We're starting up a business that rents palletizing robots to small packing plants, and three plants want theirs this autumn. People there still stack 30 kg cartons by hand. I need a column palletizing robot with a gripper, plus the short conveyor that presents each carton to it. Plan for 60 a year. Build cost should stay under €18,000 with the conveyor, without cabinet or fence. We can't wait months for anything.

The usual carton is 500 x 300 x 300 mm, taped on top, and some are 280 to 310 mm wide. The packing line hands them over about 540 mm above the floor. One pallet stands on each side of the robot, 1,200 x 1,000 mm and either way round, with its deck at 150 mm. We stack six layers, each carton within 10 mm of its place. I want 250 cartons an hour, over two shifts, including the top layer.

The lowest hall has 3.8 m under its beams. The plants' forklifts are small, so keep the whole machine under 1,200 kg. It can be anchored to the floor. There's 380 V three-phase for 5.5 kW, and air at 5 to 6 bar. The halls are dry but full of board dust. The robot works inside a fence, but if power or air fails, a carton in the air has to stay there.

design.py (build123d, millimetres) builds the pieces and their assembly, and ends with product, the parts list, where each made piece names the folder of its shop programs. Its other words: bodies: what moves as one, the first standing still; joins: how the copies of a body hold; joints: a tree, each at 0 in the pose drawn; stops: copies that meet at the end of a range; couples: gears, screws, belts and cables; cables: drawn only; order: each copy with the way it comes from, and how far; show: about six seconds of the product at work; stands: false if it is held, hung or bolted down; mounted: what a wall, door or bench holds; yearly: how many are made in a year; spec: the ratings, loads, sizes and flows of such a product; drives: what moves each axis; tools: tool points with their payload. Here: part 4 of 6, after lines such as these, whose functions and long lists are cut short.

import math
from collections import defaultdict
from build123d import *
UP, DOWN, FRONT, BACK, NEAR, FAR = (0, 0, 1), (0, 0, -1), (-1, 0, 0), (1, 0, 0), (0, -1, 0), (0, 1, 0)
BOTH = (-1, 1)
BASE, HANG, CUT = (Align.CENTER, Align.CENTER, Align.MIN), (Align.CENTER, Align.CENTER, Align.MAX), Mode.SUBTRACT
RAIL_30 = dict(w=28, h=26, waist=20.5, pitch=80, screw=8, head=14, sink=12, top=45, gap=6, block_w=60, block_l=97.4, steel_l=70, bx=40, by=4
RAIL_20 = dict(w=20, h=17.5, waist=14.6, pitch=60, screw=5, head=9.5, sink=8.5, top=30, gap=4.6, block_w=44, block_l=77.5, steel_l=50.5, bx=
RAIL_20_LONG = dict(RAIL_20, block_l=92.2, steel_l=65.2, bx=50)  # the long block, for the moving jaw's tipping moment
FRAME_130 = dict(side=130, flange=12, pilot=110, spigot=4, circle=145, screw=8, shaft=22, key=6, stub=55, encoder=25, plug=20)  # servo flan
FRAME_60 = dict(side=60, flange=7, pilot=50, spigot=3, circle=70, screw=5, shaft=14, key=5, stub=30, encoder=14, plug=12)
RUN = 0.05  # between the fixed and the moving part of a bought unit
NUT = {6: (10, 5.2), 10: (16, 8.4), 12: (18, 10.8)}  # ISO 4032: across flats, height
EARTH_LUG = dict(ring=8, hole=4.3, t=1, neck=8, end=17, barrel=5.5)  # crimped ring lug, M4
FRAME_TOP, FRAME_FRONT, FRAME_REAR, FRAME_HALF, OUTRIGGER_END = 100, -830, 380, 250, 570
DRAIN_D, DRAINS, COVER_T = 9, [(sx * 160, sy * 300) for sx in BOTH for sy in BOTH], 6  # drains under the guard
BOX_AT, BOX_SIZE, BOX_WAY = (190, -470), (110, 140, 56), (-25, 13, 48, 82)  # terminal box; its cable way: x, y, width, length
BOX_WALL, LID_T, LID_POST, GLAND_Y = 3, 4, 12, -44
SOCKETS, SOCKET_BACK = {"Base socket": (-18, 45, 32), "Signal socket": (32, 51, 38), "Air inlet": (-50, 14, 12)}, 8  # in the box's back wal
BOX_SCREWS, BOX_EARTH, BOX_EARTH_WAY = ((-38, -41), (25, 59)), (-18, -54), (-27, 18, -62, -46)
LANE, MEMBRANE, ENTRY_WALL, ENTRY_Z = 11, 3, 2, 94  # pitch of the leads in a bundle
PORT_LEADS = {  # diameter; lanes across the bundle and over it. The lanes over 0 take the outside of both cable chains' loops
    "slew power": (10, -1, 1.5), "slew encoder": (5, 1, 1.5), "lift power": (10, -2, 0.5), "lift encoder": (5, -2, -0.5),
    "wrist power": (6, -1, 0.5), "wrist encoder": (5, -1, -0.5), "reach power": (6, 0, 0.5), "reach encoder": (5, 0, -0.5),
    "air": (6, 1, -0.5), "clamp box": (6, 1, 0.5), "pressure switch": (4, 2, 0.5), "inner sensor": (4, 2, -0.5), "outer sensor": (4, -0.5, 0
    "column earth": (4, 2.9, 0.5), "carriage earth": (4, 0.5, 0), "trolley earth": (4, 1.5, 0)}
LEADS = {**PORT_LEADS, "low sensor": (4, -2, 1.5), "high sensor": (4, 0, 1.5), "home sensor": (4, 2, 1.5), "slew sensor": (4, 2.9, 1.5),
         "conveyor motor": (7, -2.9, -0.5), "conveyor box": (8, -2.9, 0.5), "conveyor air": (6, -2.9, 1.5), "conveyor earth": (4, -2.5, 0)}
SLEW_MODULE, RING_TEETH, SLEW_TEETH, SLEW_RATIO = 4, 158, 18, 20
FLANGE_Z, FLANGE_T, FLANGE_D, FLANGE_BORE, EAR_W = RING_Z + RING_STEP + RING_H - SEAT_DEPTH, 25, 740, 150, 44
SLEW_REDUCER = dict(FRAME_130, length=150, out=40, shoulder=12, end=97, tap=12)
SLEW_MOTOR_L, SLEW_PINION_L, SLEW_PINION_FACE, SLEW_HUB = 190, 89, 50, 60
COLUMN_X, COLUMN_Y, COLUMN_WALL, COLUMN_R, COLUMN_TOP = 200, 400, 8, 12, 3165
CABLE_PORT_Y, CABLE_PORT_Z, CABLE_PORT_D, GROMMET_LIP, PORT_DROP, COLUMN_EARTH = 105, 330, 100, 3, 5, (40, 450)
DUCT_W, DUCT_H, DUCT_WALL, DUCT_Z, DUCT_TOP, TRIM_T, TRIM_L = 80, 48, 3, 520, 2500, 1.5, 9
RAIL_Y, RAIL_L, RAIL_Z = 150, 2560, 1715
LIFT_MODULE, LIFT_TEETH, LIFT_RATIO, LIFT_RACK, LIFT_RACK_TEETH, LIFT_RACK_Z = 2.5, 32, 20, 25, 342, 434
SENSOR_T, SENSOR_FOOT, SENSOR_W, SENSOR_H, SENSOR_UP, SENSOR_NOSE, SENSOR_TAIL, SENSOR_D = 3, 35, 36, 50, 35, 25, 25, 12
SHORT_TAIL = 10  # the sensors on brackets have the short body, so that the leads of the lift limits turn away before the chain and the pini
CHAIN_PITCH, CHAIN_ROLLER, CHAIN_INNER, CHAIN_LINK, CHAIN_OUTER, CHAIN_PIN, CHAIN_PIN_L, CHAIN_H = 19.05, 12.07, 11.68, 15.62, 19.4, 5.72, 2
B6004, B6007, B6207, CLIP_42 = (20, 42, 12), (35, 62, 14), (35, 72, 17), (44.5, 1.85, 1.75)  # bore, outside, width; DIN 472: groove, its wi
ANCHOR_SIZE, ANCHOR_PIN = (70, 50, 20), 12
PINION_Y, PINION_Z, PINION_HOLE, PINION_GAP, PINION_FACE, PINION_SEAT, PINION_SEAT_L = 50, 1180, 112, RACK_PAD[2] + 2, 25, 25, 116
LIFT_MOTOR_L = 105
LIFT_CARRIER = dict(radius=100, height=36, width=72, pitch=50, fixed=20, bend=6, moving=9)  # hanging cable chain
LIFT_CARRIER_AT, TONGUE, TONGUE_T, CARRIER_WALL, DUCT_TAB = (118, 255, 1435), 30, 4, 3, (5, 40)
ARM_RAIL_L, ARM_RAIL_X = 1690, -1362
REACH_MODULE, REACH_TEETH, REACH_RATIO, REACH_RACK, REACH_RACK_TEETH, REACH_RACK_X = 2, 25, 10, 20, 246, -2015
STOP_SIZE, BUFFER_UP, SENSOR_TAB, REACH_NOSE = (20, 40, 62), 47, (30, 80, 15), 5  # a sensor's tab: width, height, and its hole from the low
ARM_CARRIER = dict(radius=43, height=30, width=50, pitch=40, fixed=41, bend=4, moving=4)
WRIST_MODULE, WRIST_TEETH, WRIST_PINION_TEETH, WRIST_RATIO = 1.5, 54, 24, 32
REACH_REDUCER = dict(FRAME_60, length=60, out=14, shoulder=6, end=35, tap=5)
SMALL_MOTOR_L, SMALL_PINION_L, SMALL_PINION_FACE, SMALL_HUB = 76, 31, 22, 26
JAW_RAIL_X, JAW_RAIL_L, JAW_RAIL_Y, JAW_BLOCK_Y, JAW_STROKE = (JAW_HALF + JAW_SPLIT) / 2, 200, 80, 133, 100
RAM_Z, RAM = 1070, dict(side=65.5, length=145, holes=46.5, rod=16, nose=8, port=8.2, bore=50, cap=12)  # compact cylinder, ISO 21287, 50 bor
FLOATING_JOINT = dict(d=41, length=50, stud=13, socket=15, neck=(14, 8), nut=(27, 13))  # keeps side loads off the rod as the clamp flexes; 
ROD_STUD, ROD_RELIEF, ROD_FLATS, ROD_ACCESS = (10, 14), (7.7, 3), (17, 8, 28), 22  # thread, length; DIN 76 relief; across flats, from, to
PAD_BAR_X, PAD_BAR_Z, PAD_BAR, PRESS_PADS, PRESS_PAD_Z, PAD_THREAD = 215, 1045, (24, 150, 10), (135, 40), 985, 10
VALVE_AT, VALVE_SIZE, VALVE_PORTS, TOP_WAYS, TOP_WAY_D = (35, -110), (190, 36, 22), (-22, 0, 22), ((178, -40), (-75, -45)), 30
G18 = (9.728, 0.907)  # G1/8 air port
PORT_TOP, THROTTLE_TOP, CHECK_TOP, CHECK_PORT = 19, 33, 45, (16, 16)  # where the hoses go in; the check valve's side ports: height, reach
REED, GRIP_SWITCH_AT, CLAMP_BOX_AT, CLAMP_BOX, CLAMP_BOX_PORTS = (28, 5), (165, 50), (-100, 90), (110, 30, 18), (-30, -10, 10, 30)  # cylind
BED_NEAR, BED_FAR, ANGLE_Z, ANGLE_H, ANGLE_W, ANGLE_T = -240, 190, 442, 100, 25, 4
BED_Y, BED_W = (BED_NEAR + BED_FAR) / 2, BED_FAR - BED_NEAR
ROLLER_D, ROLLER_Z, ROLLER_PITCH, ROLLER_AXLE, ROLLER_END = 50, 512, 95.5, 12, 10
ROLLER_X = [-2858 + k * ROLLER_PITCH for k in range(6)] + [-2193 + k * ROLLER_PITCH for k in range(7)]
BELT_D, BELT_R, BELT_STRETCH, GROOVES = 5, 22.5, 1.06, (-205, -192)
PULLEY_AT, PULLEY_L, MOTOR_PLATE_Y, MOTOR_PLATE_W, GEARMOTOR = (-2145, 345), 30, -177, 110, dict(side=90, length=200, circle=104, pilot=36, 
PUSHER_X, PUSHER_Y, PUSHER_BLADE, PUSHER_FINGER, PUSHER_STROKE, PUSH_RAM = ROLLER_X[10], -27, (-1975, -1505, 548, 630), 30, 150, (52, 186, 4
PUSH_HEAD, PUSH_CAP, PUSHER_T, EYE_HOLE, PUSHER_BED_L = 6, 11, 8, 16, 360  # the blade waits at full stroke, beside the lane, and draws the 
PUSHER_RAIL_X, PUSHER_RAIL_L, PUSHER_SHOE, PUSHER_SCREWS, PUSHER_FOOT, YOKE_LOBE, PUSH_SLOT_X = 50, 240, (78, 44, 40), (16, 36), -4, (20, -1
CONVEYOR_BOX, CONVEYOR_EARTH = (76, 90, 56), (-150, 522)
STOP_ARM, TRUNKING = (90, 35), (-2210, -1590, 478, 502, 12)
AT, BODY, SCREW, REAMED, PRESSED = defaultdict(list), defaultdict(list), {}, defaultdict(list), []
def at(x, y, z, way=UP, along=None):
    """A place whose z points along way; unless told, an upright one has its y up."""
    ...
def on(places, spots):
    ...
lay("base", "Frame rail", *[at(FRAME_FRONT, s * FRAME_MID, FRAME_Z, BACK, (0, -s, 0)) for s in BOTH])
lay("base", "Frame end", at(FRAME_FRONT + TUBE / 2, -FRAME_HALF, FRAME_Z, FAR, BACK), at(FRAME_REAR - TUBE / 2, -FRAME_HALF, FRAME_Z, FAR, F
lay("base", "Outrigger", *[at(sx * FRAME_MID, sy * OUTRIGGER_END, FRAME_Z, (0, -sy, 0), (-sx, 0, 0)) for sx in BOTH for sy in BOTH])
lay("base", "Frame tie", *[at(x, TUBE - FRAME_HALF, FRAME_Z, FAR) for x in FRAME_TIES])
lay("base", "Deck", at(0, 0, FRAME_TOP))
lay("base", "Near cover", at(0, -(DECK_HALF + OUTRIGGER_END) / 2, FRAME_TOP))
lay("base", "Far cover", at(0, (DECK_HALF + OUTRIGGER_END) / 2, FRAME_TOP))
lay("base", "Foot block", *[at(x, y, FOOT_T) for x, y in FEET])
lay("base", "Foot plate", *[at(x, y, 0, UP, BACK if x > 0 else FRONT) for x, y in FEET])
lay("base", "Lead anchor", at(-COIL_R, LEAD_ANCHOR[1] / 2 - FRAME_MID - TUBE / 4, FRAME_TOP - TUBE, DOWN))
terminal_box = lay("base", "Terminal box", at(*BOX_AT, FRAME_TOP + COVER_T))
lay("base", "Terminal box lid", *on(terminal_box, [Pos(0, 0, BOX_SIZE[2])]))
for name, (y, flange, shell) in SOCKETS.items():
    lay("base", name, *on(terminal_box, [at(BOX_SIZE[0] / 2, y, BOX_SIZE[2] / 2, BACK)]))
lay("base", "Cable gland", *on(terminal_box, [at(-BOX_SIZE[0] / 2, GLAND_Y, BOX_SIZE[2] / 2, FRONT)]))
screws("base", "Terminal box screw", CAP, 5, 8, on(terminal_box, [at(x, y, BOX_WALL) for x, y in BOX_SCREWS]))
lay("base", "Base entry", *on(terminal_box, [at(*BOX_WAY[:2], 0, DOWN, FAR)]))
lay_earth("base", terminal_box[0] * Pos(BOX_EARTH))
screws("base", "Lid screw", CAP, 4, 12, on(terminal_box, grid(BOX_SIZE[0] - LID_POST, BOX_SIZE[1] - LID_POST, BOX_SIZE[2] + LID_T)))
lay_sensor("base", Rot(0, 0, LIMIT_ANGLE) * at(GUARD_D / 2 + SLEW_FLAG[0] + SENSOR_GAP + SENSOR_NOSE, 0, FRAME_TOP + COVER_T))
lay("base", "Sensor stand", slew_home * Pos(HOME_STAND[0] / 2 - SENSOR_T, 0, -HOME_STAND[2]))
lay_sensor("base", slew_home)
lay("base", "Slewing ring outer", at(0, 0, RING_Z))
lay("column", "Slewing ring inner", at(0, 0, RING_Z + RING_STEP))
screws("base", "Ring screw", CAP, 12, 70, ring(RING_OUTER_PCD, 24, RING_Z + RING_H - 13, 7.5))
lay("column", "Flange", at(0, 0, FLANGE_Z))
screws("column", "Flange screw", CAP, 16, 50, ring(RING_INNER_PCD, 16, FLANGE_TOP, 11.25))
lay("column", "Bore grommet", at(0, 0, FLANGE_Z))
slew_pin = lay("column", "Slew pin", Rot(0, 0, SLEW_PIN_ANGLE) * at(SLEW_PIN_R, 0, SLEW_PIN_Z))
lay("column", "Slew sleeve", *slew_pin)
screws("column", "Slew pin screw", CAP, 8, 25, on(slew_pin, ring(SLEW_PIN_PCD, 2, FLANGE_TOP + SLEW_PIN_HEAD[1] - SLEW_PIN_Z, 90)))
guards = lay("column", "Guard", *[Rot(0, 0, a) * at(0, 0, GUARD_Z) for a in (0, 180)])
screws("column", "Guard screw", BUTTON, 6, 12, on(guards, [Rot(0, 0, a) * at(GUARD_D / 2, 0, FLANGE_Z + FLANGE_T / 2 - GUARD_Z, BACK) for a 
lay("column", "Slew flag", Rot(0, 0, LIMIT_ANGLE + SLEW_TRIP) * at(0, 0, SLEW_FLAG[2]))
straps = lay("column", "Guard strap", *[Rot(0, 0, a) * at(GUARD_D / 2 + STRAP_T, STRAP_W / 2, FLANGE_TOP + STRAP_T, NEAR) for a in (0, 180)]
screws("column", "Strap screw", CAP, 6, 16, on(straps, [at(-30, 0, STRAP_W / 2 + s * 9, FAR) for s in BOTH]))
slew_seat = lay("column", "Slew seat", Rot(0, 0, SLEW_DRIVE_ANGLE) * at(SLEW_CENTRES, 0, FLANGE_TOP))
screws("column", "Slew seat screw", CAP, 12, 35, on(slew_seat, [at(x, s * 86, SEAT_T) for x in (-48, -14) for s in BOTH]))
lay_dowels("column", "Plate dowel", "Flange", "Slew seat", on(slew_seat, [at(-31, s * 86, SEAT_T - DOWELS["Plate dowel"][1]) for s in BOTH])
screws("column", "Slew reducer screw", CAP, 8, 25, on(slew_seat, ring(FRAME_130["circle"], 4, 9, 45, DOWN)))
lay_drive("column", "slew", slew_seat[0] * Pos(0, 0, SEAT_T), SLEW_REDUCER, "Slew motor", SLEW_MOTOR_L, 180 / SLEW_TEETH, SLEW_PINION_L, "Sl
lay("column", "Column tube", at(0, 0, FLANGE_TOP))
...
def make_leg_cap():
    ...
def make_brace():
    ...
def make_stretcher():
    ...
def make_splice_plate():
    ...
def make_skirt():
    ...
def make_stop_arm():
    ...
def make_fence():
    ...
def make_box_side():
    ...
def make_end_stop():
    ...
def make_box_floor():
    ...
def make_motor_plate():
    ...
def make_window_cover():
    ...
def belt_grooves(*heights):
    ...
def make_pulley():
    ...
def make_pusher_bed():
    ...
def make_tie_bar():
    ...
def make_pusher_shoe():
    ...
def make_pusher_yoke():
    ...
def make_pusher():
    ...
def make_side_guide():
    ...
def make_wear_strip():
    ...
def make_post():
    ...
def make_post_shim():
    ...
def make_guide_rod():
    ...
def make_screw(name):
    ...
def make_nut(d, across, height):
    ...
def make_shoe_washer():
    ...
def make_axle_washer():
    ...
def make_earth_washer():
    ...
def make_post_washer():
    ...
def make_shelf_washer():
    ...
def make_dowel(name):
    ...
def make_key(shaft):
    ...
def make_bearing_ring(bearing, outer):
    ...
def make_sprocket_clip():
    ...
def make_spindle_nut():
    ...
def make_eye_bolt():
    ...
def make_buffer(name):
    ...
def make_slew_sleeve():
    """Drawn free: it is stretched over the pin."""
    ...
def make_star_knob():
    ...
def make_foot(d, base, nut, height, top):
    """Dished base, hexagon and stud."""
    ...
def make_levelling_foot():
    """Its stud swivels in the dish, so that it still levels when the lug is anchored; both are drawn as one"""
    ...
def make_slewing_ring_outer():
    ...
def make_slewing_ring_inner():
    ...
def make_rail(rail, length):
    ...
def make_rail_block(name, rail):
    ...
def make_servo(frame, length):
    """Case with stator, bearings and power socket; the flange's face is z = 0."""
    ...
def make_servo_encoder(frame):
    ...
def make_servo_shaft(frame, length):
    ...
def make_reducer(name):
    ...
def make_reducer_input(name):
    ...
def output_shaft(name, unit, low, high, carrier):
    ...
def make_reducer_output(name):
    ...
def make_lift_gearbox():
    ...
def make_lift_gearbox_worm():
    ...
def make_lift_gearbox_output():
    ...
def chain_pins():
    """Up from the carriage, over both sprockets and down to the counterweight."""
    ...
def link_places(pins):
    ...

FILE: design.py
def make_lift_chain():
    pins = chain_pins()
    links = link_places(pins)
    with BuildSketch() as plate:
        disc(CHAIN_H, *[(s * CHAIN_PITCH / 2, 0) for s in BOTH])
        Rectangle(CHAIN_PITCH, 0.7 * CHAIN_H)
    with BuildPart() as inner:
        extrude([Pos(0, 0, z) * plate.face() for z in (CHAIN_INNER / 2, -CHAIN_LINK / 2)], (CHAIN_LINK - CHAIN_INNER) / 2, dir=UP)
        rod(CHAIN_ROLLER, -CHAIN_INNER / 2, CHAIN_INNER / 2, *[Pos(s * CHAIN_PITCH / 2, 0) for s in BOTH])
    with BuildPart() as outer:
        extrude([Pos(0, 0, z) * plate.face() for z in (CHAIN_LINK / 2 + RUN, -CHAIN_OUTER / 2)], (CHAIN_OUTER - CHAIN_LINK) / 2 - RUN, dir=UP)
        rod(CHAIN_PIN, -CHAIN_PIN_L / 2 + RUN, CHAIN_PIN_L / 2 - RUN, *[Pos(s * CHAIN_PITCH / 2, 0) for s in BOTH])
    with BuildPart() as ends:
        rod(CHAIN_PIN, -CHAIN_PIN_L / 2 + RUN, CHAIN_PIN_L / 2 - RUN, Pos(pins[0]), Pos(pins[-1]))
    return Part() + [link * (outer if k % 2 else inner).part for k, link in enumerate(links)] + ends.part


def make_chain_anchor():
    """A clevis round the chain's end link. One pin goes through both cheeks and the link; its middle is drawn with the chain"""
    with BuildPart() as p:
        Box(*ANCHOR_SIZE, align=BASE)
        rod(CHAIN_PIN, -ANCHOR_SIZE[0] / 2 - 4, ANCHOR_SIZE[0] / 2 + 4, at(0, 0, ANCHOR_PIN, BACK))
        rod(CHAIN_PIN + 4, 0, 2, *[at(s * ANCHOR_SIZE[0] / 2, 0, ANCHOR_PIN, (s, 0, 0)) for s in BOTH])  # its head and its clip
        block(-CHAIN_PIN_L / 2, CHAIN_PIN_L / 2, -ANCHOR_SIZE[1], ANCHOR_SIZE[1], 3, ANCHOR_SIZE[2], CUT)
        screw_holes(p.part, "Chain anchor", bored=["Anchor screw"])
    return p.part


def carrier_links(name, carrier, pins, inside, part, barred):
    """Side plates and cross bars of a cable chain, with the tongue of its end link; the loop rolls over the run."""
    h, wall, links = carrier["height"] - (0.6 if part == "moving" else 0), CARRIER_WALL, link_places(pins)
    pitches = [(b - a).length for a, b in zip(pins, pins[1:])]
    end, y = carrier[part] * carrier["pitch"], (carrier["radius"] + carrier["height"] / 2) * (1 if part == "moving" else -1)
    with BuildSketch() as side:
        for link, pitch in zip(links, pitches):
            with Locations(link):
                Rectangle(pitch - 8, h)
        disc(h - 2, *pins)
        disc(h / 3, *pins, mode=CUT)
    with BuildPart() as p:
        extrude([Pos(0, 0, z) * side.face() for z in (inside, -inside - wall)], wall, dir=UP)
        with Locations(*on(links[barred:], [Pos(0, s * (h - wall) / 2) for s in BOTH])):
            Box(12, wall, 2 * inside)
        block(end - 8, end + carrier["height"] / 2 + TONGUE, y - TONGUE_T / 2, y + TONGUE_T / 2, -inside - wall, inside + wall)
        screw_holes(p.part, name, clear=["Cable chain screw"])
    return p.part


def make_carrier_run(name, carrier):
    pins = [Vector(k * carrier["pitch"], -carrier["radius"]) for k in range(carrier["fixed"] + 1)]
    return carrier_links(name, carrier, pins, carrier["width"] / 2 - CARRIER_WALL, "fixed", 0)


def make_carrier_loop(name, carrier):
    bend = [Vector(polar(carrier["radius"], math.radians(270 - 180 * k / carrier["bend"]))) for k in range(carrier["bend"])]
    pins = bend + [Vector(k * carrier["pitch"], carrier["radius"]) for k in range(carrier["moving"] + 1)]
    return carrier_links(name, carrier, pins, carrier["width"] / 2 + 0.2, "moving", carrier["bend"] // 3)


# ================================================================== bought: air and electrics
def make_sensor(nose=SENSOR_NOSE, rear=SENSOR_TAIL):
    with BuildPart() as p:
        rod(SENSOR_D, -nose - SENSOR_T, SENSOR_NOSE + rear - nose - SENSOR_T)
        hexagon(17, 0, 4)  # the second of its two nuts, drawn as one with it
    return p.part


def make_terminal_box():
    w, length, h = BOX_SIZE
    x, y, way_w, way_l = BOX_WAY
    with BuildPart() as p:
        with BuildSketch():
            RectangleRounded(w, length, 4)
        extrude(amount=h)
        with BuildSketch(Plane.XY.offset(BOX_WALL)):
            Rectangle(w - 2 * BOX_WALL, length - 2 * BOX_WALL)
            with GridLocations(w, length, 2, 2):
                Rectangle(2 * LID_POST, 2 * LID_POST, mode=CUT)
        extrude(amount=h, mode=CUT)
        block(x - way_w / 2 - 1, x + way_w / 2 + 1, y - way_l / 2 - GROMMET_LIP - 1, y + way_l / 2 + GROMMET_LIP + 1, 0, BOX_WALL, CUT)
        block(*BOX_EARTH_WAY, 0, BOX_WALL, CUT)
        for side, flange, shell in SOCKETS.values():
            rod(shell, -BOX_WALL, 0, at(w / 2, side, h / 2, BACK), mode=CUT)
        screw_holes(p.part, "Terminal box", clear=["Terminal box screw"])
        unit_threads("Terminal box")
    return p.part


def make_terminal_box_lid():
    with BuildPart() as p:
        with BuildSketch():
            RectangleRounded(*BOX_SIZE[:2], 4)
        extrude(amount=LID_T)
        screw_holes(p.part, "Terminal box lid", clear=["Lid screw"])
    return p.part


def make_socket(name):
    """Round socket with a square flange and a key."""
    y, flange, shell = SOCKETS[name]
    with BuildPart() as p:
        square(flange, 3, 0, 3)
        rod(shell, -SOCKET_BACK, 18)
        rod(shell - 5, 5, 18, mode=CUT)
        block(-1.5, 1.5, shell / 2 - 4, shell / 2 - 2, 5, 18)
    return p.part


def make_air_inlet():
    y, across, d = SOCKETS["Air inlet"]
    with BuildPart() as p:
        rod(d, -SOCKET_BACK, 22)
        hexagon(across, 0, 5)
        rod(7, -SOCKET_BACK, 22, mode=CUT)
    return p.part


def pierce(leads, y, z):
    """An entry plate's membrane grips each lead in a hole of its own."""
    for d, a, b in leads.values():
        rod(d, z - MEMBRANE, z + MEMBRANE, Pos(a * LANE, y + b * LANE), mode=CUT)


def make_port_entry():
    with BuildPart() as p:
        rod(CABLE_PORT_D, -COLUMN_WALL, 0)
        rod(CABLE_PORT_D + 2 * GROMMET_LIP, 0, GROMMET_LIP, Pos(), Pos(0, 0, -COLUMN_WALL - GROMMET_LIP))
        rod(CABLE_PORT_D - 4 * GROMMET_LIP, 0, COLUMN_WALL, *[at(0, 0, (s * MEMBRANE - COLUMN_WALL) / 2, (0, 0, s)) for s in BOTH], mode=CUT)
        pierce(PORT_LEADS, PORT_DROP, -COLUMN_WALL / 2)
    return p.part


def make_bore_grommet():
    """Lines the flange's bore, which turns round the leads"""
    with BuildPart() as p:
        with BuildSketch(Plane.XZ) as section:
            rect(FLANGE_BORE / 2 - 2 * GROMMET_LIP, FLANGE_BORE / 2 + GROMMET_LIP, -GROMMET_LIP, FLANGE_T + GROMMET_LIP)
            fillet(section.vertices().group_by(Axis.X)[0], 1.5 * GROMMET_LIP)
            rect(FLANGE_BORE / 2, FLANGE_BORE, 0, FLANGE_T, mode=CUT)
        revolve(axis=Axis.Z)
    return p.part


def make_base_entry():
    (w, length), deep = BOX_WAY[2:], FRAME_TOP + COVER_T - ENTRY_Z
    with BuildPart() as p:
        with BuildSketch():
            RectangleRounded(length, w, 2 * ENTRY_WALL)
        extrude(amount=deep + MEMBRANE / 2)
        for z in (-GROMMET_LIP, COVER_T):
            block(-length / 2 - GROMMET_LIP, length / 2 + GROMMET_LIP, -w / 2, w / 2, z, z + GROMMET_LIP)
        with BuildSketch(Plane.XY.offset(-GROMMET_LIP)):
            RectangleRounded(length - 2 * ENTRY_WALL, w - 2 * ENTRY_WALL, ENTRY_WALL)
        extrude(amount=GROMMET_LIP + deep - MEMBRANE / 2, mode=CUT)
        pierce(LEADS, -LANE / 2, deep)
    return p.part


def duct_section(grow):
    with BuildSketch() as section:
        rect(-DUCT_W / 2 - grow, DUCT_W / 2 + grow, -grow, DUCT_H - 1)
        rect(DUCT_WALL + grow - DUCT_W / 2, DUCT_W / 2 - DUCT_WALL - grow, DUCT_WALL + grow, DUCT_H, mode=CUT)
    return section.sketch


def make_duct_trim():
    """Self-gripping edge trim round the duct's sawn end"""
    outside, groove = duct_section(TRIM_T), duct_section(0)
    with BuildPart() as p:
        extrude(outside, TRIM_T, dir=UP)
        extrude(outside, TRIM_L, dir=DOWN)
        extrude(groove, TRIM_L, dir=DOWN, mode=CUT)
    return p.part


def make_earth_lug():
    ring_d, hole, t, neck, end, barrel = EARTH_LUG.values()
    with BuildPart() as p:
        with BuildSketch():
            disc(ring_d)
            rect(0, end, -barrel / 3, barrel / 3)
            disc(hole, mode=CUT)
        extrude(amount=t)
        rod(barrel, neck, end, at(0, 0, barrel / 2 + t / 5, BACK))
    return p.part


def make_cable_gland():
    with BuildPart() as p:
        rod(12, -6, 0)
        hexagon(15, 0, 4)
        rod(14, 4, 18)
        rod(5, -6, 18, mode=CUT)
    return p.part


def make_conveyor_box():
    w, h, deep = CONVEYOR_BOX
    with BuildPart() as p:
        with BuildSketch():
            RectangleRounded(w, h, 5)
        extrude(amount=deep)
        block(-10, 10, -h / 2 - 15, h / 2 + 15, 0, BOX_WALL)
        block(BOX_WALL - w / 2, w / 2 - BOX_WALL, BOX_WALL - h / 2, h / 2 - BOX_WALL, BOX_WALL, deep - BOX_WALL, CUT)
        screw_holes(p.part, "Conveyor box", clear=["Conveyor box screw"])
    return p.part


def make_trunking():
    x0, x1, z0, z1, deep = TRUNKING
    with BuildPart() as p:
        Box(x1 - x0, z1 - z0, deep, align=BASE)
        block(x0 - x1, x1 - x0, (z0 - z1) / 2 + 2, (z1 - z0) / 2 - 2, 2, deep, CUT)
        screw_holes(p.part, "Trunking", clear=["Trunking screw"])
    return p.part


def make_air_regulator():
    with BuildPart() as p:
        block(-14, 14, -55, 55, 0, 4)
        block(-18, 18, -22, 22, 0, 44)
        rod(38, 0, 22, at(-18, 0, 24, FRONT))  # gauge
        rod(26, 0, 16, at(0, -22, 26, NEAR))  # knob
        screw_holes(p.part, "Air regulator", clear=["Air screw"])
    return p.part


def make_pressure_switch():
    with BuildPart() as p:
        block(-12, 12, -22, 22, 0, 4)
        block(-12, 12, -11, 11, 0, 50)
        screw_holes(p.part, "Pressure switch", clear=["Air screw"])
    return p.part


def make_clamp_cylinder():
    with BuildPart() as p:
        square(RAM["side"], 5, 0, RAM["length"])
        rod(RAM["bore"], RAM["cap"], RAM["length"] - RAM["cap"], mode=CUT)
        rod(RAM["rod"] + 2 * RUN, RAM["cap"], RAM["length"], mode=CUT)
        block(-RAM["side"] / 2, REED[1] - RAM["side"] / 2, -REED[1] / 2, REED[1] / 2, 0, RAM["length"], CUT)  # slot for the switches
        unit_threads("Clamp cylinder")
    return p.part


def make_clamp_piston():
    with BuildPart() as p:
        rod(RAM["bore"] - 2 * RUN, RAM["cap"], RAM["length"] - RAM["cap"] - JAW_STROKE)
        rod(RAM["rod"], RAM["cap"], RAM["length"] + RAM["nose"])
        unit_threads("Clamp piston")
    return p.part


def make_floating_joint():
    """Its stud swivels and shifts in the case; both are drawn as one"""
    d, length, stud, socket, neck, nut = FLOATING_JOINT.values()
    with BuildPart() as p:
        rod(ROD_STUD[0], -stud, 0)
        hexagon(neck[0], 0, neck[1])
        rod(d, neck[1], length - nut[1])
        hexagon(nut[0], length - nut[1], length)
        unit_threads("Floating joint")
    return p.part


def make_clamp_valve():
    length, w, h = VALVE_SIZE
    with BuildPart() as p:
        block(-length / 4, length / 4, -w / 2, w / 2, 0, h)
        block(-length / 2, length / 2, 5 - w / 2, w / 2 - 5, 2, h + 6)  # a coil at each end
        block(-length / 4, length / 4, -w / 2, w / 2, h, h + 6, CUT)
        screw_holes(p.part, "Clamp valve", clear=["Valve screw"])
        unit_threads("Clamp valve")
    return p.part


def push_in(body, top):
    """G1/8 stud, hexagon, body and the collet for a 6 mm tube."""
    rod(G18[0], -6, 0)
    hexagon(13, 0, 5)
    rod(11.8, 0, top - 2.5)
    rod(body, 8, top - 2.5)
    rod(10, 0, top)
    rod(4.5, -6, top, mode=CUT)
    rod(6.2, top - 17, top, mode=CUT)


def needle(body):
    rod(7, body / 2 - 2, body / 2 + 9, at(0, 0, 12, BACK))


def make_air_fitting():
    with BuildPart() as p:
        push_in(11.8, PORT_TOP)
    return p.part


def make_flow_control():
    with BuildPart() as p:
        push_in(13, THROTTLE_TOP)
        needle(13)
    return p.part


def make_grip_check():
    with BuildPart() as p:
        push_in(18, CHECK_TOP)
        needle(18)
        rod(8, 7, CHECK_PORT[1], *[at(0, 0, CHECK_PORT[0], way) for way in (NEAR, FAR)])  # pilot and gauge ports
    return p.part


def make_cylinder_switch():
    """It clamps itself in the cylinder's slot; the slot's lips are left out"""
    with BuildPart() as p:
        Box(REED[0], REED[1], REED[1] + 1, align=BASE)
    return p.part


def make_clamp_box():
    length, w, h = CLAMP_BOX
    with BuildPart() as p:
        with BuildSketch():
            RectangleRounded(length, w, 4)
        extrude(amount=h)
        rod(9, h, h + 6, *[Pos(x, 0) for x in CLAMP_BOX_PORTS])
        screw_holes(p.part, "Clamp box", clear=["Clamp box screw"])
    return p.part


PUSH_BORE, PUSH_ROD = 32, 16


def make_pusher_cylinder():
    w, length, h = PUSH_RAM
    with BuildPart() as p:
        block(-w / 2, w / 2, -h / 2, h / 2, -length, 0)
        rod(PUSH_BORE, PUSH_CAP - length, -PUSH_CAP, mode=CUT)
        rod(PUSH_ROD + 2 * RUN, PUSH_CAP - length, 0, mode=CUT)
        block(PUSH_SLOT_X - REED[1] / 2, PUSH_SLOT_X + REED[1] / 2, h / 2 - REED[1], h / 2, -length, 0, CUT)
        unit_threads("Pusher cylinder")
    return p.part


def make_pusher_piston():
    with BuildPart() as p:
        rod(PUSH_BORE - 2 * RUN, PUSH_CAP - PUSH_RAM[1], -PUSH_CAP - PUSHER_STROKE)
        rod(PUSH_ROD, PUSH_CAP - PUSH_RAM[1], PUSH_HEAD)
        unit_threads("Pusher piston")
    return p.part


def make_conveyor_motor():
    side, length = GEARMOTOR["side"], GEARMOTOR["length"]
    with BuildPart() as p:
        square(side, 6, 0, length / 3)
        rod(side - 2, 0, length)
        rod(GEARMOTOR["pilot"], -GEARMOTOR["spigot"], 0)
        rod(1.25 * GEARMOTOR["out"] + 2 * RUN, -GEARMOTOR["spigot"], 20, mode=CUT)
        rod(51, 20 - RUN, 40 + RUN, mode=CUT)
        unit_threads("Conveyor motor")
    return p.part


def make_conveyor_motor_shaft():
    return output_shaft("Conveyor motor shaft", GEARMOTOR, 20, 40, 50)


ROLLER_HALF = BED_W / 2 - ANGLE_T - ROLLER_END


def make_roller():
    with BuildPart() as p:
        rod(ROLLER_D, -ROLLER_HALF, ROLLER_HALF)
        belt_grooves(*[y - BED_Y for y in GROOVES])
        rod(ROLLER_AXLE + 2 * RUN, -ROLLER_HALF, ROLLER_HALF, mode=CUT)
        rod(ROLLER_D - 16, 10 - ROLLER_HALF, ROLLER_HALF - 10, mode=CUT)
    return p.part


def make_roller_axle():
    with BuildPart() as p:
        rod(ROLLER_AXLE, -ROLLER_HALF - ROLLER_END, ROLLER_HALF + ROLLER_END)
        rod(ROLLER_AXLE + 6, 0, 4, *[at(0, 0, s * (ROLLER_HALF - 10 - RUN), (0, 0, -s)) for s in BOTH])
        unit_threads("Roller axle")
    return p.part


def belt_span(name):
    return math.hypot(ROLLER_X[DRIVE_BELTS[name][0]] - PULLEY_AT[0], ROLLER_Z - PULLEY_AT[1]) if name in DRIVE_BELTS else ROLLER_PITCH


def make_belt(name):
    span = belt_span(name)
    with BuildPart() as p:
        with BuildLine() as middle:
            Line((0, BELT_R), (span, BELT_R))
            ThreePointArc((span, BELT_R), (span + BELT_R, 0), (span, -BELT_R))
            Line((span, -BELT_R), (0, -BELT_R))
            ThreePointArc((0, -BELT_R), (-BELT_R, 0), (0, BELT_R))
        with BuildSketch(Plane(at(0, BELT_R, 0, BACK))):
            disc(BELT_D)
        sweep(path=middle.wire())
    return p.part

def placed(piece, name):
    return [place * piece for place in AT[name]]


if __name__ == "__main__":
    assembly = Compound(children=[
        *placed(make_frame_rail(), "Frame rail"),  # Frame rail
        *placed(make_frame_end(), "Frame end"),  # Frame end
        *placed(make_outrigger(), "Outrigger"),  # Outrigger
        *placed(make_frame_tie(), "Frame tie"),  # Frame tie
        *placed(make_deck(), "Deck"),  # Deck
        *placed(make_near_cover(), "Near cover"),  # Near cover
        *placed(make_far_cover(), "Far cover"),  # Far cover
        *placed(make_foot_block(), "Foot block"),  # Foot block
        *placed(make_foot_plate(), "Foot plate"),  # Foot plate
        *placed(make_lead_anchor(), "Lead anchor"),  # Lead anchor
        *placed(make_sensor_stand(), "Sensor stand"),  # Sensor stand
        *placed(make_terminal_box(), "Terminal box"),  # Terminal box
        *placed(make_terminal_box_lid(), "Terminal box lid"),  # Terminal box lid
        *placed(make_socket("Base socket"), "Base socket"),  # Base socket
        *placed(make_socket("Signal socket"), "Signal socket"),  # Signal socket
        *placed(make_air_inlet(), "Air inlet"),  # Air inlet
        *placed(make_cable_gland(), "Cable gland"),  # Cable gland
        *placed(make_screw("Terminal box screw"), "Terminal box screw"),  # Terminal box screw
        *placed(make_base_entry(), "Base entry"),  # Base entry
        *placed(make_earth_lug(), "Earth lug"),  # Earth lug
        *placed(make_earth_washer(), "Earth washer"),  # Earth washer
        *placed(make_screw("Earth screw"), "Earth screw"),  # Earth screw
        *placed(make_screw("Lid screw"), "Lid screw"),  # Lid screw
        *placed(make_sensor_bracket(), "Sensor bracket"),  # Sensor bracket
        *placed(make_screw("Sensor bracket screw"), "Sensor bracket screw"),  # Sensor bracket screw
        *placed(make_sensor(rear=SHORT_TAIL), "Sensor"),  # Sensor
        *placed(make_nut(SENSOR_D, 17, 4), "Sensor nut"),  # Sensor nut
        *placed(make_slewing_ring_outer(), "Slewing ring outer"),  # Slewing ring outer
        *placed(make_slewing_ring_inner(), "Slewing ring inner"),  # Slewing ring inner
        *placed(make_screw("Ring screw"), "Ring screw"),  # Ring screw
        *placed(make_flange(), "Flange"),  # Flange
        *placed(make_screw("Flange screw"), "Flange screw"),  # Flange screw
        *placed(make_bore_grommet(), "Bore grommet"),  # Bore grommet
        *placed(make_slew_pin(), "Slew pin"),  # Slew pin
        *placed(make_slew_sleeve(), "Slew sleeve"),  # Slew sleeve
        *placed(make_screw("Slew pin screw"), "Slew pin screw"),  # Slew pin screw
        *placed(make_guard(), "Guard"),  # Guard
        *placed(make_screw("Guard screw"), "Guard screw"),  # Guard screw
        *placed(make_slew_flag(), "Slew flag"),  # Slew flag
        *placed(make_guard_strap(), "Guard strap"),  # Guard strap
        *placed(make_screw("Strap screw"), "Strap screw"),  # Strap screw
        *placed(make_slew_seat(), "Slew seat"),  # Slew seat
        *placed(make_screw("Slew seat screw"), "Slew seat screw"),  # Slew seat screw
        *placed(make_dowel("Plate dowel"), "Plate dowel"),  # Plate dowel
        *placed(make_screw("Slew reducer screw"), "Slew reducer screw"),  # Slew reducer screw
        *placed(make_reducer("Slew"), "Slew reducer"),  # Slew reducer
        *placed(make_reducer_input("Slew"), "Slew reducer input"),  # Slew reducer input
        *placed(make_reducer_output("Slew"), "Slew reducer output"),  # Slew reducer output
        *placed(make_servo(FRAME_130, SLEW_MOTOR_L), "Slew motor"),  # Slew motor
        *placed(make_servo_encoder(FRAME_130), "Slew motor encoder"),  # Slew motor encoder
        *placed(make_servo_shaft(FRAME_130, SLEW_MOTOR_L), "Slew motor shaft"),  # Slew motor shaft
        *placed(make_screw("Slew motor screw"), "Slew motor screw"),  # Slew motor screw
        *placed(make_slew_pinion(), "Slew pinion"),  # Slew pinion
        *placed(make_key(SLEW_REDUCER["out"]), "Slew key"),  # Slew key
        *placed(make_slew_end_washer(), "Slew end washer"),  # Slew end washer
        *placed(make_screw("Slew end screw"), "Slew end screw"),  # Slew end screw
        *placed(make_column_tube(), "Column tube"),  # Column tube
        *placed(make_gusset(), "Gusset"),  # Gusset
        *placed(make_tall_gusset(), "Tall gusset"),  # Tall gusset
        *placed(make_rail_pad(), "Rail pad"),  # Rail pad
        *placed(make_rack_pad(), "Rack pad"),  # Rack pad
        *placed(make_weight_rest(), "Weight rest"),  # Weight rest
        *placed(make_eye_lug(), "Eye lug"),  # Eye lug
        *placed(make_cap_lug(), "Cap lug"),  # Cap lug
        *placed(make_cable_duct(), "Cable duct"),  # Cable duct
        *placed(make_duct_trim(), "Duct trim"),  # Duct trim
        *placed(make_port_entry(), "Port entry"),  # Port entry
        *placed(make_hatch_cover(), "Hatch cover"),  # Hatch cover
        *placed(make_screw("Hatch screw"), "Hatch screw"),  # Hatch screw
        *placed(make_rail(RAIL_30, RAIL_L), "Lift rail"),  # Lift rail
        *placed(make_screw("Lift rail screw"), "Lift rail screw"),  # Lift rail screw
        *placed(make_lift_rack(), "Lift rack"),  # Lift rack
        *placed(make_screw("Lift rack screw"), "Lift rack screw"),  # Lift rack screw
        *placed(make_guide_bar(), "Guide bar"),  # Guide bar
        *placed(make_screw("Guide screw"), "Guide screw"),  # Guide screw
        *placed(make_lift_stop(), "Lift stop"),  # Lift stop
        *placed(make_column_cap(), "Column cap"),  # Column cap
        *placed(make_screw("Cap screw"), "Cap screw"),  # Cap screw
        *placed(make_shoe_washer(), "Cap washer"),  # Cap washer
        *placed(make_screw("Bar screw"), "Bar screw"),  # Bar screw
        *placed(make_eye_bolt(), "Eye bolt"),  # Eye bolt
        *placed(make_head_cheek(), "Head cheek"),  # Head cheek
        *placed(make_head_sprocket(), "Head sprocket"),  # Head sprocket
        *placed(make_sprocket_clip(), "Sprocket clip"),  # Sprocket clip
        *placed(make_bearing_ring(B6004, True), "Head bearing outer"),  # Head bearing outer
        *placed(make_bearing_ring(B6004, False), "Head bearing inner"),  # Head bearing inner
        *placed(make_head_axle(), "Head axle"),  # Head axle
        *placed(make_axle_spacer(), "Axle spacer"),  # Axle spacer
        *placed(make_screw("Axle bolt"), "Axle bolt"),  # Axle bolt
        *placed(make_axle_washer(), "Axle washer"),  # Axle washer
        *placed(make_nut(12, *NUT[12]), "Axle nut"),  # Axle nut
        *placed(make_lift_chain(), "Lift chain"),  # Lift chain
        *placed(make_rear_slab(), "Rear slab"),  # Rear slab
        *placed(make_weight_spacer(), "Weight spacer"),  # Weight spacer
        *placed(make_front_slab(), "Front slab"),  # Front slab
        *placed(make_screw("Weight screw"), "Weight screw"),  # Weight screw
        *placed(make_guide_shoe(), "Guide shoe"),  # Guide shoe
        *placed(make_shoe_washer(), "Shoe washer"),  # Shoe washer
        *placed(make_screw("Shoe screw"), "Shoe screw"),  # Shoe screw
        *placed(make_chain_anchor(), "Chain anchor"),  # Chain anchor
        *placed(make_screw("Anchor screw"), "Anchor screw"),  # Anchor screw
        *placed(make_rail_block("Lift block", RAIL_30), "Lift block"),  # Lift block
        *placed(make_screw("Lift block screw"), "Lift block screw"),  # Lift block screw
        *placed(make_carriage_plate(), "Carriage plate"),  # Carriage plate
        *placed(make_buffer_block(), "Buffer block"),  # Buffer block
        *placed(make_screw("Buffer screw"), "Buffer screw"),  # Buffer screw
        *placed(make_buffer("Lift buffer"), "Lift buffer"),  # Lift buffer
        *placed(make_limit_flag(), "Limit flag"),  # Limit flag
        *placed(make_home_flag(), "Home flag"),  # Home flag
        *placed(make_mast(), "Mast"),  # Mast
        *placed(make_drive_plate(), "Drive plate"),  # Drive plate
        *placed(make_screw("Drive plate screw"), "Drive plate screw"),  # Drive plate screw
        *placed(make_lift_gearbox(), "Lift gearbox"),  # Lift gearbox
        *placed(make_pinion_housing(), "Pinion housing"),  # Pinion housing
        *placed(make_screw("Gearbox screw"), "Gearbox screw"),  # Gearbox screw
        *placed(make_lift_gearbox_worm(), "Lift gearbox worm"),  # Lift gearbox worm
        *placed(make_servo(FRAME_130, LIFT_MOTOR_L), "Lift motor"),  # Lift motor
        *placed(make_servo_encoder(FRAME_130), "Lift motor encoder"),  # Lift motor encoder
        *placed(make_servo_shaft(FRAME_130, LIFT_MOTOR_L), "Lift motor shaft"),  # Lift motor shaft
        *placed(make_screw("Lift motor screw"), "Lift motor screw"),  # Lift motor screw
        *placed(make_lift_gearbox_output(), "Lift gearbox output"),  # Lift gearbox output
        *placed(make_lift_pinion(), "Lift pinion"),  # Lift pinion
        *placed(make_bearing_ring(B6007, True), "Pinion bearing outer"),  # Pinion bearing outer
        *placed(make_bearing_ring(B6007, False), "Pinion bearing inner"),  # Pinion bearing inner
        *placed(make_pinion_spacer(), "Pinion spacer"),  # Pinion spacer
        *placed(make_key(PINION_SEAT), "Lift key"),  # Lift key
        *placed(make_lift_end_washer(), "Lift end washer"),  # Lift end washer
        *placed(make_screw("Lift end screw"), "Lift end screw"),  # Lift end screw
        *placed(make_carrier_run("Lift cable chain run", LIFT_CARRIER), "Lift cable chain run"),  # Lift cable chain run
        *placed(make_carrier_loop("Lift cable chain loop", LIFT_CARRIER), "Lift cable chain loop"),  # Lift cable chain loop
        *placed(make_screw("Cable chain screw"), "Cable chain screw"),  # Cable chain screw
        *placed(make_duct_tab(), "Duct tab"),  # Duct tab
        *placed(make_mast_tab(), "Mast tab"),  # Mast tab
        *placed(make_root_plate(), "Root plate"),  # Root plate
        *placed(make_screw("Root screw"), "Root screw"),  # Root screw
        *placed(make_near_beam(), "Near beam"),  # Near beam
        *placed(make_far_beam(), "Far beam"),  # Far beam
        *placed(make_arm_side(), "Arm side"),  # Arm side
        *placed(make_arm_tip(), "Arm tip"),  # Arm tip

        *placed(make_arm_tie(), "Arm tie"),  # Arm tie
        *placed(make_near_pad(), "Near pad"),  # Near pad
        *placed(make_far_pad(), "Far pad"),  # Far pad
        *placed(make_trough(), "Trough"),  # Trough
        *placed(make_cable_shield(), "Cable shield"),  # Cable shield
        *placed(make_rail(RAIL_20, ARM_RAIL_L), "Arm rail"),  # Arm rail
        *placed(make_screw("Arm rail screw"), "Arm rail screw"),  # Arm rail screw
        *placed(make_reach_rack(), "Reach rack"),  # Reach rack
        *placed(make_screw("Reach rack screw"), "Reach rack screw"),  # Reach rack screw
        *placed(make_dowel("Rack dowel"), "Rack dowel"),  # Rack dowel
        *placed(make_stop_block(), "Stop block"),  # Stop block
        *placed(make_screw("Stop screw"), "Stop screw"),  # Stop screw
        *placed(make_buffer("Buffer"), "Buffer"),  # Buffer
        *placed(make_sensor_tab(), "Sensor tab"),  # Sensor tab
        *placed(make_sensor(REACH_NOSE), "Reach sensor"),  # Reach sensor
        *placed(make_carrier_run("Arm cable chain run", ARM_CARRIER), "Arm cable chain run"),  # Arm cable chain run
        *placed(make_carrier_loop("Arm cable chain loop", ARM_CARRIER), "Arm cable chain loop"),  # Arm cable chain loop
        *placed(make_rail_block("Small block", RAIL_20), "Small block"),  # Small block
        *placed(make_screw("Trolley screw"), "Trolley screw"),  # Trolley screw
        *placed(make_riser(), "Riser"),  # Riser
        *placed(make_trolley_plate(), "Trolley plate"),  # Trolley plate
        *placed(make_pillar(), "Pillar"),  # Pillar
        *placed(make_screw("Pillar screw"), "Pillar screw"),  # Pillar screw
        *placed(make_screw("Pillar foot screw"), "Pillar foot screw"),  # Pillar foot screw
        *placed(make_motor_deck(), "Motor deck"),  # Motor deck
        *placed(make_reducer("Reach"), "Reach reducer"),  # Reach reducer
        *placed(make_reducer_input("Reach"), "Reach reducer input"),  # Reach reducer input
        *placed(make_reducer_output("Reach"), "Reach reducer output"),  # Reach reducer output
        *placed(make_servo(FRAME_60, SMALL_MOTOR_L), "Small motor"),  # Small motor
        *placed(make_servo_encoder(FRAME_60), "Small motor encoder"),  # Small motor encoder
        *placed(make_servo_shaft(FRAME_60, SMALL_MOTOR_L), "Small motor shaft"),  # Small motor shaft
        *placed(make_screw("Small motor screw"), "Small motor screw"),  # Small motor screw
        *placed(make_reach_pinion(), "Reach pinion"),  # Reach pinion
        *placed(make_key(REACH_REDUCER["out"]), "Small key"),  # Small key
        *placed(make_small_end_washer(), "Small end washer"),  # Small end washer
        *placed(make_screw("Small end screw"), "Small end screw"),  # Small end screw
        *placed(make_reducer("Wrist"), "Wrist reducer"),  # Wrist reducer
        *placed(make_reducer_input("Wrist"), "Wrist reducer input"),  # Wrist reducer input
        *placed(make_reducer_output("Wrist"), "Wrist reducer output"),  # Wrist reducer output
        *placed(make_wrist_pinion(), "Wrist pinion"),  # Wrist pinion
        *placed(make_screw("Small reducer screw"), "Small reducer screw"),  # Small reducer screw
        *placed(make_chain_bracket(), "Chain bracket"),  # Chain bracket
        *placed(make_screw("Chain bracket screw"), "Chain bracket screw"),  # Chain bracket screw
        *placed(make_air_regulator(), "Air regulator"),  # Air regulator
        *placed(make_pressure_switch(), "Pressure switch"),  # Pressure switch
        *placed(make_screw("Air screw"), "Air screw"),  # Air screw
        *placed(make_wrist_housing(), "Wrist housing"),  # Wrist housing
        *placed(make_screw("Housing screw"), "Housing screw"),  # Housing screw
        *placed(make_bearing_ring(B6207, True), "Wrist bearing outer"),  # Wrist bearing outer
        *placed(make_bearing_ring(B6207, False), "Wrist bearing inner"),  # Wrist bearing inner
        *placed(make_outer_spacer(), "Outer spacer"),  # Outer spacer
        *placed(make_inner_spacer(), "Inner spacer"),  # Inner spacer
        *placed(make_spindle(), "Spindle"),  # Spindle
        *placed(make_key(B6207[0]), "Spindle key"),  # Spindle key
        *placed(make_wrist_gear(), "Wrist gear"),  # Wrist gear
        *placed(make_spindle_nut(), "Spindle nut"),  # Spindle nut
        *placed(make_clamp_plate(), "Clamp plate"),  # Clamp plate
        *placed(make_screw("Tool screw"), "Tool screw"),  # Tool screw
        *placed(make_dowel("Tool dowel"), "Tool dowel"),  # Tool dowel
        *placed(make_rail(RAIL_20, JAW_RAIL_L), "Jaw rail"),  # Jaw rail
        *placed(make_screw("Jaw rail screw"), "Jaw rail screw"),  # Jaw rail screw
        *placed(make_jaw_block(), "Jaw block"),  # Jaw block
        *placed(make_screw("Jaw block screw"), "Jaw block screw"),  # Jaw block screw
        *placed(make_jaw_shelf(), "Jaw shelf"),  # Jaw shelf
        *placed(make_fixed_bar(), "Fixed bar"),  # Fixed bar
        *placed(make_jaw_rib(), "Jaw rib"),  # Jaw rib
        *placed(make_screw("Panel screw"), "Panel screw"),  # Panel screw
        *placed(make_rail_block("Long block", RAIL_20_LONG), "Long block"),  # Long block
        *placed(make_shelf_washer(), "Shelf washer"),  # Shelf washer
        *placed(make_screw("Shelf screw"), "Shelf screw"),  # Shelf screw
        *placed(make_moving_bar(), "Moving bar"),  # Moving bar
        *placed(make_near_panel(), "Near panel"),  # Near panel
        *placed(make_screw("Tab screw"), "Tab screw"),  # Tab screw
        *placed(make_near_lining(), "Near lining"),  # Near lining
        *placed(make_far_panel(), "Far panel"),  # Far panel
        *placed(make_far_lining(), "Far lining"),  # Far lining
        *placed(make_pad_bar(), "Pad bar"),  # Pad bar
        *placed(make_foot(PAD_THREAD, 30, 16, 20, 100), "Press pad"),  # Press pad
        *placed(make_nut(PAD_THREAD, *NUT[PAD_THREAD]), "Pad nut"),  # Pad nut
        *placed(make_clamp_cylinder(), "Clamp cylinder"),  # Clamp cylinder
        *placed(make_clamp_piston(), "Clamp piston"),  # Clamp piston
        *placed(make_screw("Cylinder screw"), "Cylinder screw"),  # Cylinder screw
        *placed(make_floating_joint(), "Floating joint"),  # Floating joint
        *placed(make_rod_link(), "Rod link"),  # Rod link
        *placed(make_screw("Rod screw"), "Rod screw"),  # Rod screw
        *placed(make_clamp_valve(), "Clamp valve"),  # Clamp valve
        *placed(make_screw("Valve screw"), "Valve screw"),  # Valve screw
        *placed(make_air_fitting(), "Air fitting"),  # Air fitting
        *placed(make_air_fitting(), "Swivel fitting"),  # Swivel fitting
        *placed(make_flow_control(), "Flow control"),  # Flow control
        *placed(make_grip_check(), "Grip check"),  # Grip check
        *placed(make_cylinder_switch(), "Cylinder switch"),  # Cylinder switch
        *placed(make_clamp_box(), "Clamp box"),  # Clamp box
        *placed(make_screw("Clamp box screw"), "Clamp box screw"),  # Clamp box screw
        *placed(make_near_infeed_side(), "Near infeed side"),  # Near infeed side
        *placed(make_far_infeed_side(), "Far infeed side"),  # Far infeed side
        *placed(make_infeed_cover(), "Infeed cover"),  # Infeed cover
        *placed(make_screw("Cover screw"), "Cover screw"),  # Cover screw
        *placed(make_near_pick_side(), "Near pick side"),  # Near pick side
        *placed(make_far_pick_side(), "Far pick side"),  # Far pick side
        *placed(make_pick_cover(), "Pick cover"),  # Pick cover
        *placed(make_leg(), "Leg"),  # Leg
        *placed(make_box_leg(), "Box leg"),  # Box leg
        *placed(make_leg_plug(), "Leg plug"),  # Leg plug
        *placed(make_leg_cap(), "Leg cap"),  # Leg cap
        *placed(make_levelling_foot(), "Levelling foot"),  # Levelling foot
        *placed(make_nut(12, *NUT[12]), "Levelling nut"),  # Levelling nut
        *placed(make_brace(), "Brace"),  # Brace
        *placed(make_stretcher(), "Stretcher"),  # Stretcher
        *placed(make_splice_plate(), "Splice plate"),  # Splice plate
        *placed(make_box_side(), "Box side"),  # Box side
        *placed(make_skirt(), "Skirt"),  # Skirt
        *placed(make_stop_arm(), "Stop arm"),  # Stop arm
        *placed(make_screw("Splice screw"), "Splice screw"),  # Splice screw
        *placed(make_fence(), "Fence"),  # Fence
        *placed(make_end_stop(), "End stop"),  # End stop
        *placed(make_box_floor(), "Box floor"),  # Box floor
        *placed(make_screw("Floor screw"), "Floor screw"),  # Floor screw
        *placed(make_motor_plate(), "Motor plate"),  # Motor plate
        *placed(make_window_cover(), "Window cover"),  # Window cover
        *placed(make_screw("Window screw"), "Window screw"),  # Window screw
        *placed(make_nut(6, *NUT[6]), "Window nut"),  # Window nut
        *placed(make_conveyor_motor(), "Conveyor motor"),  # Conveyor motor
        *placed(make_conveyor_motor_shaft(), "Conveyor motor shaft"),  # Conveyor motor shaft
        *placed(make_screw("Conveyor motor screw"), "Conveyor motor screw"),  # Conveyor motor screw
        *placed(make_pulley(), "Pulley"),  # Pulley
        *placed(make_roller_axle(), "Roller axle"),  # Roller axle
        *placed(make_roller(), "Roller"),  # Roller
        *placed(make_screw("Roller screw"), "Roller screw"),  # Roller screw
        *placed(make_belt("Roller belt"), "Roller belt"),  # Roller belt
        *placed(make_belt("Infeed belt"), "Infeed belt"),  # Infeed belt
        *placed(make_belt("Pick belt"), "Pick belt"),  # Pick belt
        *placed(make_pusher_bed(), "Pusher bed"),  # Pusher bed
        *placed(make_screw("Bed screw"), "Bed screw"),  # Bed screw
        *placed(make_tie_bar(), "Tie bar"),  # Tie bar
        *placed(make_screw("Tie screw"), "Tie screw"),  # Tie screw
        *placed(make_pusher_cylinder(), "Pusher cylinder"),  # Pusher cylinder
        *placed(make_pusher_piston(), "Pusher piston"),  # Pusher piston
        *placed(make_screw("Pusher cylinder screw"), "Pusher cylinder screw"),  # Pusher cylinder screw
        *placed(make_rail(RAIL_20, PUSHER_RAIL_L), "Pusher rail"),  # Pusher rail
        *placed(make_screw("Pusher rail screw"), "Pusher rail screw"),  # Pusher rail screw
        *placed(make_pusher_shoe(), "Pusher shoe"),  # Pusher shoe
        *placed(make_screw("Pusher shoe screw"), "Pusher shoe screw"),  # Pusher shoe screw
        *placed(make_pusher_yoke(), "Pusher yoke"),  # Pusher yoke
        *placed(make_screw("Pusher rod screw"), "Pusher rod screw"),  # Pusher rod screw
        *placed(make_pusher(), "Pusher"),  # Pusher
        *placed(make_screw("Pusher screw"), "Pusher screw"),  # Pusher screw
        *placed(make_side_guide(), "Side guide"),  # Side guide
        *placed(make_wear_strip(), "Wear strip"),  # Wear strip
        *placed(make_post_shim(), "Post shim"),  # Post shim
        *placed(make_post_washer(), "Post washer"),  # Post washer
        *placed(make_screw("Post screw"), "Post screw"),  # Post screw
        *placed(make_nut(6, *NUT[6]), "Post nut"),  # Post nut
        *placed(make_post(), "Post"),  # Post
        *placed(make_guide_rod(), "Guide rod"),  # Guide rod
        *placed(make_screw("Guide rod screw"), "Guide rod screw"),  # Guide rod screw
        *placed(make_star_knob(), "Star knob"),  # Star knob
        *placed(make_sensor(), "Photo eye"),  # Photo eye
        *placed(make_trunking(), "Trunking"),  # Trunking
        *placed(make_screw("Trunking screw"), "Trunking screw"),  # Trunking screw
        *placed(make_conveyor_box(), "Conveyor box"),  # Conveyor box
        *placed(make_screw("Conveyor box screw"), "Conveyor box screw"),  # Conveyor box screw
    ])


# ================================================================== product
STEEL, C45, GEAR_STEEL, ALU, POM, RUBBER = "mild steel S235", "steel C45", "case-hardening steel 16MnCr5", "aluminium 6061-T6", "acetal (POM)", "rubber NR"
GREY, YELLOW, ORANGE, DARK, BLACK, PANEL = "#b9bab6 paint", "#e0a010 paint", "#d98410 paint", "#45484b paint", "#18181a paint", "#7c8086 paint"
OILED = "oiled steel"
MADE = {name: (material, finish) for material, finish, names in [
    (STEEL, GREY, "Frame rail, Frame end, Outrigger, Frame tie, Deck, Near cover, Far cover, Foot block, Foot plate, Flange, Guard strap, Slew seat, Column tube, Gusset, Tall gusset, Rail pad, Cap lug, Cable duct, Duct tab"),
    (STEEL, GREY, "Column cap, Head cheek, Carriage plate, Home flag, Mast, Mast tab, Root plate, Near beam, Far beam, Arm side, Arm tip, Arm tie, Near pad, Far pad, Trough, Cable shield, Chain bracket"),
    (STEEL, GREY, "Sensor stand, Lead anchor, Rack pad, Lift stop, Weight rest, Eye lug, Hatch cover, Limit flag, Sensor tab"),
    (STEEL, GREY, "Near infeed side, Far infeed side, Near pick side, Far pick side, Leg, Box leg, Leg plug, Leg cap, Brace, Stretcher, Box side, Skirt, Stop arm, Fence, End stop, Box floor, Motor plate"),
    (STEEL, YELLOW, "Guard, Slew flag"),
    (STEEL, ORANGE, "Infeed cover, Pick cover"),
    (STEEL, DARK, "Drive plate, Rear slab, Front slab, Weight spacer, Splice plate, Pusher, Pusher yoke, Jaw shelf, Fixed bar, Moving bar, Jaw rib, Pad bar"),
    (STEEL, BLACK, "Window cover, Post shim"),
    (STEEL, "zinc steel", "Sensor bracket, Stop block, Buffer block, Slew pin, Pillar, Slew end washer, Lift end washer, Small end washer, Tie bar, Guide rod, Rod link"),
    (STEEL, OILED, "Guide bar"),
    (C45, OILED, "Lift rack, Reach rack"),
    (C45, "blackened steel", "Head sprocket, Head axle, Axle spacer, Outer spacer, Inner spacer, Spindle, Pinion housing, Pinion spacer"),
    (GEAR_STEEL, "blackened steel", "Slew pinion, Lift pinion, Reach pinion, Wrist pinion, Wrist gear"),
    (ALU, "anodised aluminium", "Trolley plate, Motor deck, Wrist housing, Pulley, Pusher bed, Pusher shoe, Side guide"),
    (ALU, BLACK, "Riser, Jaw block, Post"),
    (ALU, PANEL, "Clamp plate, Near panel, Far panel"),
    (POM, "black plastic", "Guide shoe, Wear strip"),
    (RUBBER, "#101812 rubber", "Near lining, Far lining"),
] for name in names.split(", ")}

SILVER, BRIGHT, PLASTIC = "#c4c6c8 paint", "ground steel", "black plastic"
SMALL_SERVO = "AC servo motor 400 W, 220 V, 1.27 N m, 3000 rpm, 60 flange, absolute encoder"
UNITS = [  # what it is sold as; then name, material, finish and grams of each of its parts
    ("four-point ball slewing ring 640 x 472 x 82, sealed, outside gear module 4", ("Slewing ring outer", "steel", "blackened steel", 36000), ("Slewing ring inner", "steel", "blackened steel", 30000)),
    ("AC servo motor 1.5 kW, 380 V, 7.2 N m, 2000 rpm, 130 flange, absolute encoder, 24 V brake 10 N m", ("Slew motor", "aluminium", BLACK, 6700), ("Slew motor encoder", "plastic", PLASTIC, 400), ("Slew motor shaft", "steel", BRIGHT, 2400)),
    ("AC servo motor 1.5 kW, 380 V, 4.8 N m, 3000 rpm, 130 flange, absolute encoder, 24 V brake 10 N m", ("Lift motor", "aluminium", BLACK, 5000), ("Lift motor encoder", "plastic", PLASTIC, 400), ("Lift motor shaft", "steel", BRIGHT, 1900)),
    (SMALL_SERVO, ("Small motor", "aluminium", SILVER, 900), ("Small motor encoder", "plastic", PLASTIC, 100), ("Small motor shaft", "steel", BRIGHT, 300)),
    (f"planetary reducer 130, {SLEW_RATIO}:1, 260 N m, output 40 x 97 on taper roller bearings for 9 kN", ("Slew reducer", "steel", SILVER, 8000), ("Slew reducer input", "steel", BRIGHT, 600), ("Slew reducer output", "steel", BRIGHT, 4000)),
    (f"planetary reducer 60, {REACH_RATIO}:1, 15 N m", ("Reach reducer", "steel", SILVER, 600), ("Reach reducer input", "steel", BRIGHT, 100), ("Reach reducer output", "steel", BRIGHT, 200)),
    (f"planetary reducer 60, {WRIST_RATIO}:1, 40 N m", ("Wrist reducer", "steel", SILVER, 750), ("Wrist reducer input", "steel", BRIGHT, 100), ("Wrist reducer output", "steel", BRIGHT, 300)),
    (f"worm gearbox size 50, {LIFT_RATIO}:1, 60 N m, hollow shaft 25, servo flange", ("Lift gearbox", "aluminium", "#85888c paint", 2600), ("Lift gearbox worm", "steel", BRIGHT, 600), ("Lift gearbox output", "steel", "blackened steel", 1100)),
    ("profile rail and carriage 30, standard, 2560 long", ("Lift rail", "bearing steel", BRIGHT, 11440), ("Lift block", "bearing steel", BRIGHT, 880)),
    ("profile rail and carriage 20, standard, cut to length", ("Arm rail", "bearing steel", BRIGHT, 3710), ("Pusher rail", "bearing steel", BRIGHT, 530), ("Small block", "bearing steel", BRIGHT, 300)),
    ("profile rail and carriage 20, long, 200 long", ("Jaw rail", "bearing steel", BRIGHT, 440), ("Long block", "bearing steel", BRIGHT, 390)),
    ("ball bearing 6207-2RS, 35 x 72 x 17", ("Wrist bearing outer", "bearing steel", BRIGHT, 190), ("Wrist bearing inner", "bearing steel", BRIGHT, 100)),
    ("ball bearing 6007-2RS, 35 x 62 x 14", ("Pinion bearing outer", "bearing steel", BRIGHT, 95), ("Pinion bearing inner", "bearing steel", BRIGHT, 60)),
    ("roller chain 12B-1, 155 links, 29 kN", ("Lift chain", "steel", "blackened steel", 3400)),
    ("leaf anchor for roller chain 12B-1, with pin", ("Chain anchor", "steel", "blackened steel", 300)),
    ("cable chain 66 x 30 inside, radius 100, with dividers and strain-relief end links", ("Lift cable chain run", "PA6-GF30", PLASTIC, 1400), ("Lift cable chain loop", "PA6-GF30", PLASTIC, 1100)),
    ("cable chain 44 x 24 inside, radius 43, with dividers and strain-relief end links", ("Arm cable chain run", "PA6-GF30", PLASTIC, 1100), ("Arm cable chain loop", "PA6-GF30", PLASTIC, 220)),
    ("air cylinder ISO 21287, bore 50, stroke 100, magnetic piston, side ports G1/8", ("Clamp cylinder", "aluminium", "aluminium", 899), ("Clamp piston", "stainless steel", "stainless steel", 212)),
    ("floating joint for a compact cylinder, M10 stud and socket, 1 mm offset, 5 degrees, 11 kN", ("Floating joint", "steel", "zinc steel", 290)),
    ("block air cylinder, bore 32, stroke 150, magnetic piston, ports G1/8", ("Pusher cylinder", "aluminium", "aluminium", 900), ("Pusher piston", "steel", "zinc steel", 330)),
    ("gear motor 120 W, 380 V, 10:1, 90 flange, with thermal protector", ("Conveyor motor", "aluminium", DARK, 4200), ("Conveyor motor shaft", "steel", BRIGHT, 400)),
    ("conveyor roller 50 x 422 on ball bearings, two grooves, axle 12 tapped M8", ("Roller", "steel", "chrome", 800), ("Roller axle", "steel", "zinc steel", 370)),
    *[(f"round drive belt 5 mm, endless, {round(2 * (belt_span(name) + math.pi * BELT_R) / BELT_STRETCH, -1):.0f} long", (name, "TPU", "green", 10)) for name in ("Roller belt", *DRIVE_BELTS)],
    ("die-cast terminal box 140 x 110 x 60, with 24-pole power inlet socket 400 V 20 A and screened 52-pole signal socket", ("Terminal box", "aluminium", GREY, 420), ("Terminal box lid", "aluminium", GREY, 160),
     ("Base socket", "zinc", DARK, 90), ("Signal socket", "zinc", DARK, 110)),
    ("pneumatic bulkhead coupling M12x1.5, for two 6 mm tubes, 10 bar", ("Air inlet", "brass", "nickel", 25)),
    ("junction box 90 x 76 x 56 with cable glands, terminals and 5/2 valve 24 V with pressure reducer", ("Conveyor box", "ABS", GREY, 380)),
    ("PVC cable trunking 24 x 12, 620 long", ("Trunking", "PVC", "#85888c plastic", 80)),
    ("cable entry grommet with strain relief, for a 100 hole in 8 mm plate", ("Port entry", "rubber EPDM", "black rubber", 50)),
    ("cable entry grommet with strain relief, for an 82 x 48 hole in 6 mm plate", ("Base entry", "rubber EPDM", "black rubber", 25)),
    ("open grommet for a 150 hole in 25 mm plate", ("Bore grommet", "rubber EPDM", "black rubber", 110)),
    ("crimp ring lug M4 for 4 mm2", ("Earth lug", "copper", "tin", 2)),
    ("toothed lock washer DIN 6798 A 4.3", ("Earth washer", "spring steel", "zinc steel", 0.2)),
    ("edge trim clip for 3 mm sheet, cut 170 long", ("Duct trim", "rubber EPDM", "black rubber", 8)),
    ("cable gland M12x1.5", ("Cable gland", "PA6", PLASTIC, 6)),
    ("inductive proximity sensor M12, short body 35 long, 24 V, PNP, 4 mm", ("Sensor", "brass", "nickel", 30)),
    ("inductive proximity sensor M12, 24 V, PNP, 4 mm on all metals", ("Reach sensor", "brass", "nickel", 30)),
    ("diffuse photoelectric sensor M12, 24 V, PNP, 300 mm, background suppression", ("Photo eye", "brass", "nickel", 30)),
    ("magnetic cylinder switch for a 5 mm slot, 24 V, PNP, with clamp screw", ("Cylinder switch", "PA6", PLASTIC, 3)),
    ("sensor and valve distributor, four M8 sockets, 24 V", ("Clamp box", "PA6", PLASTIC, 80)),
    ("thin nut M12x1 for sensors", ("Sensor nut", "brass", "nickel", 4)),
    ("air pressure regulator with gauge, 0 to 8 bar", ("Air regulator", "zinc", "nickel", 260)),
    ("air pressure switch 24 V, 0 to 10 bar", ("Pressure switch", "PBT-GF30", "light grey plastic", 70)),
    ("solenoid valve 5/2, two coils, stays as last switched, G1/8, 24 V 3 W, with silencers", ("Clamp valve", "aluminium", BLACK, 380)),
    ("push-in pneumatic fitting G1/8, 6 mm tube, straight, 10 bar", ("Air fitting", "brass", "nickel", 14)),
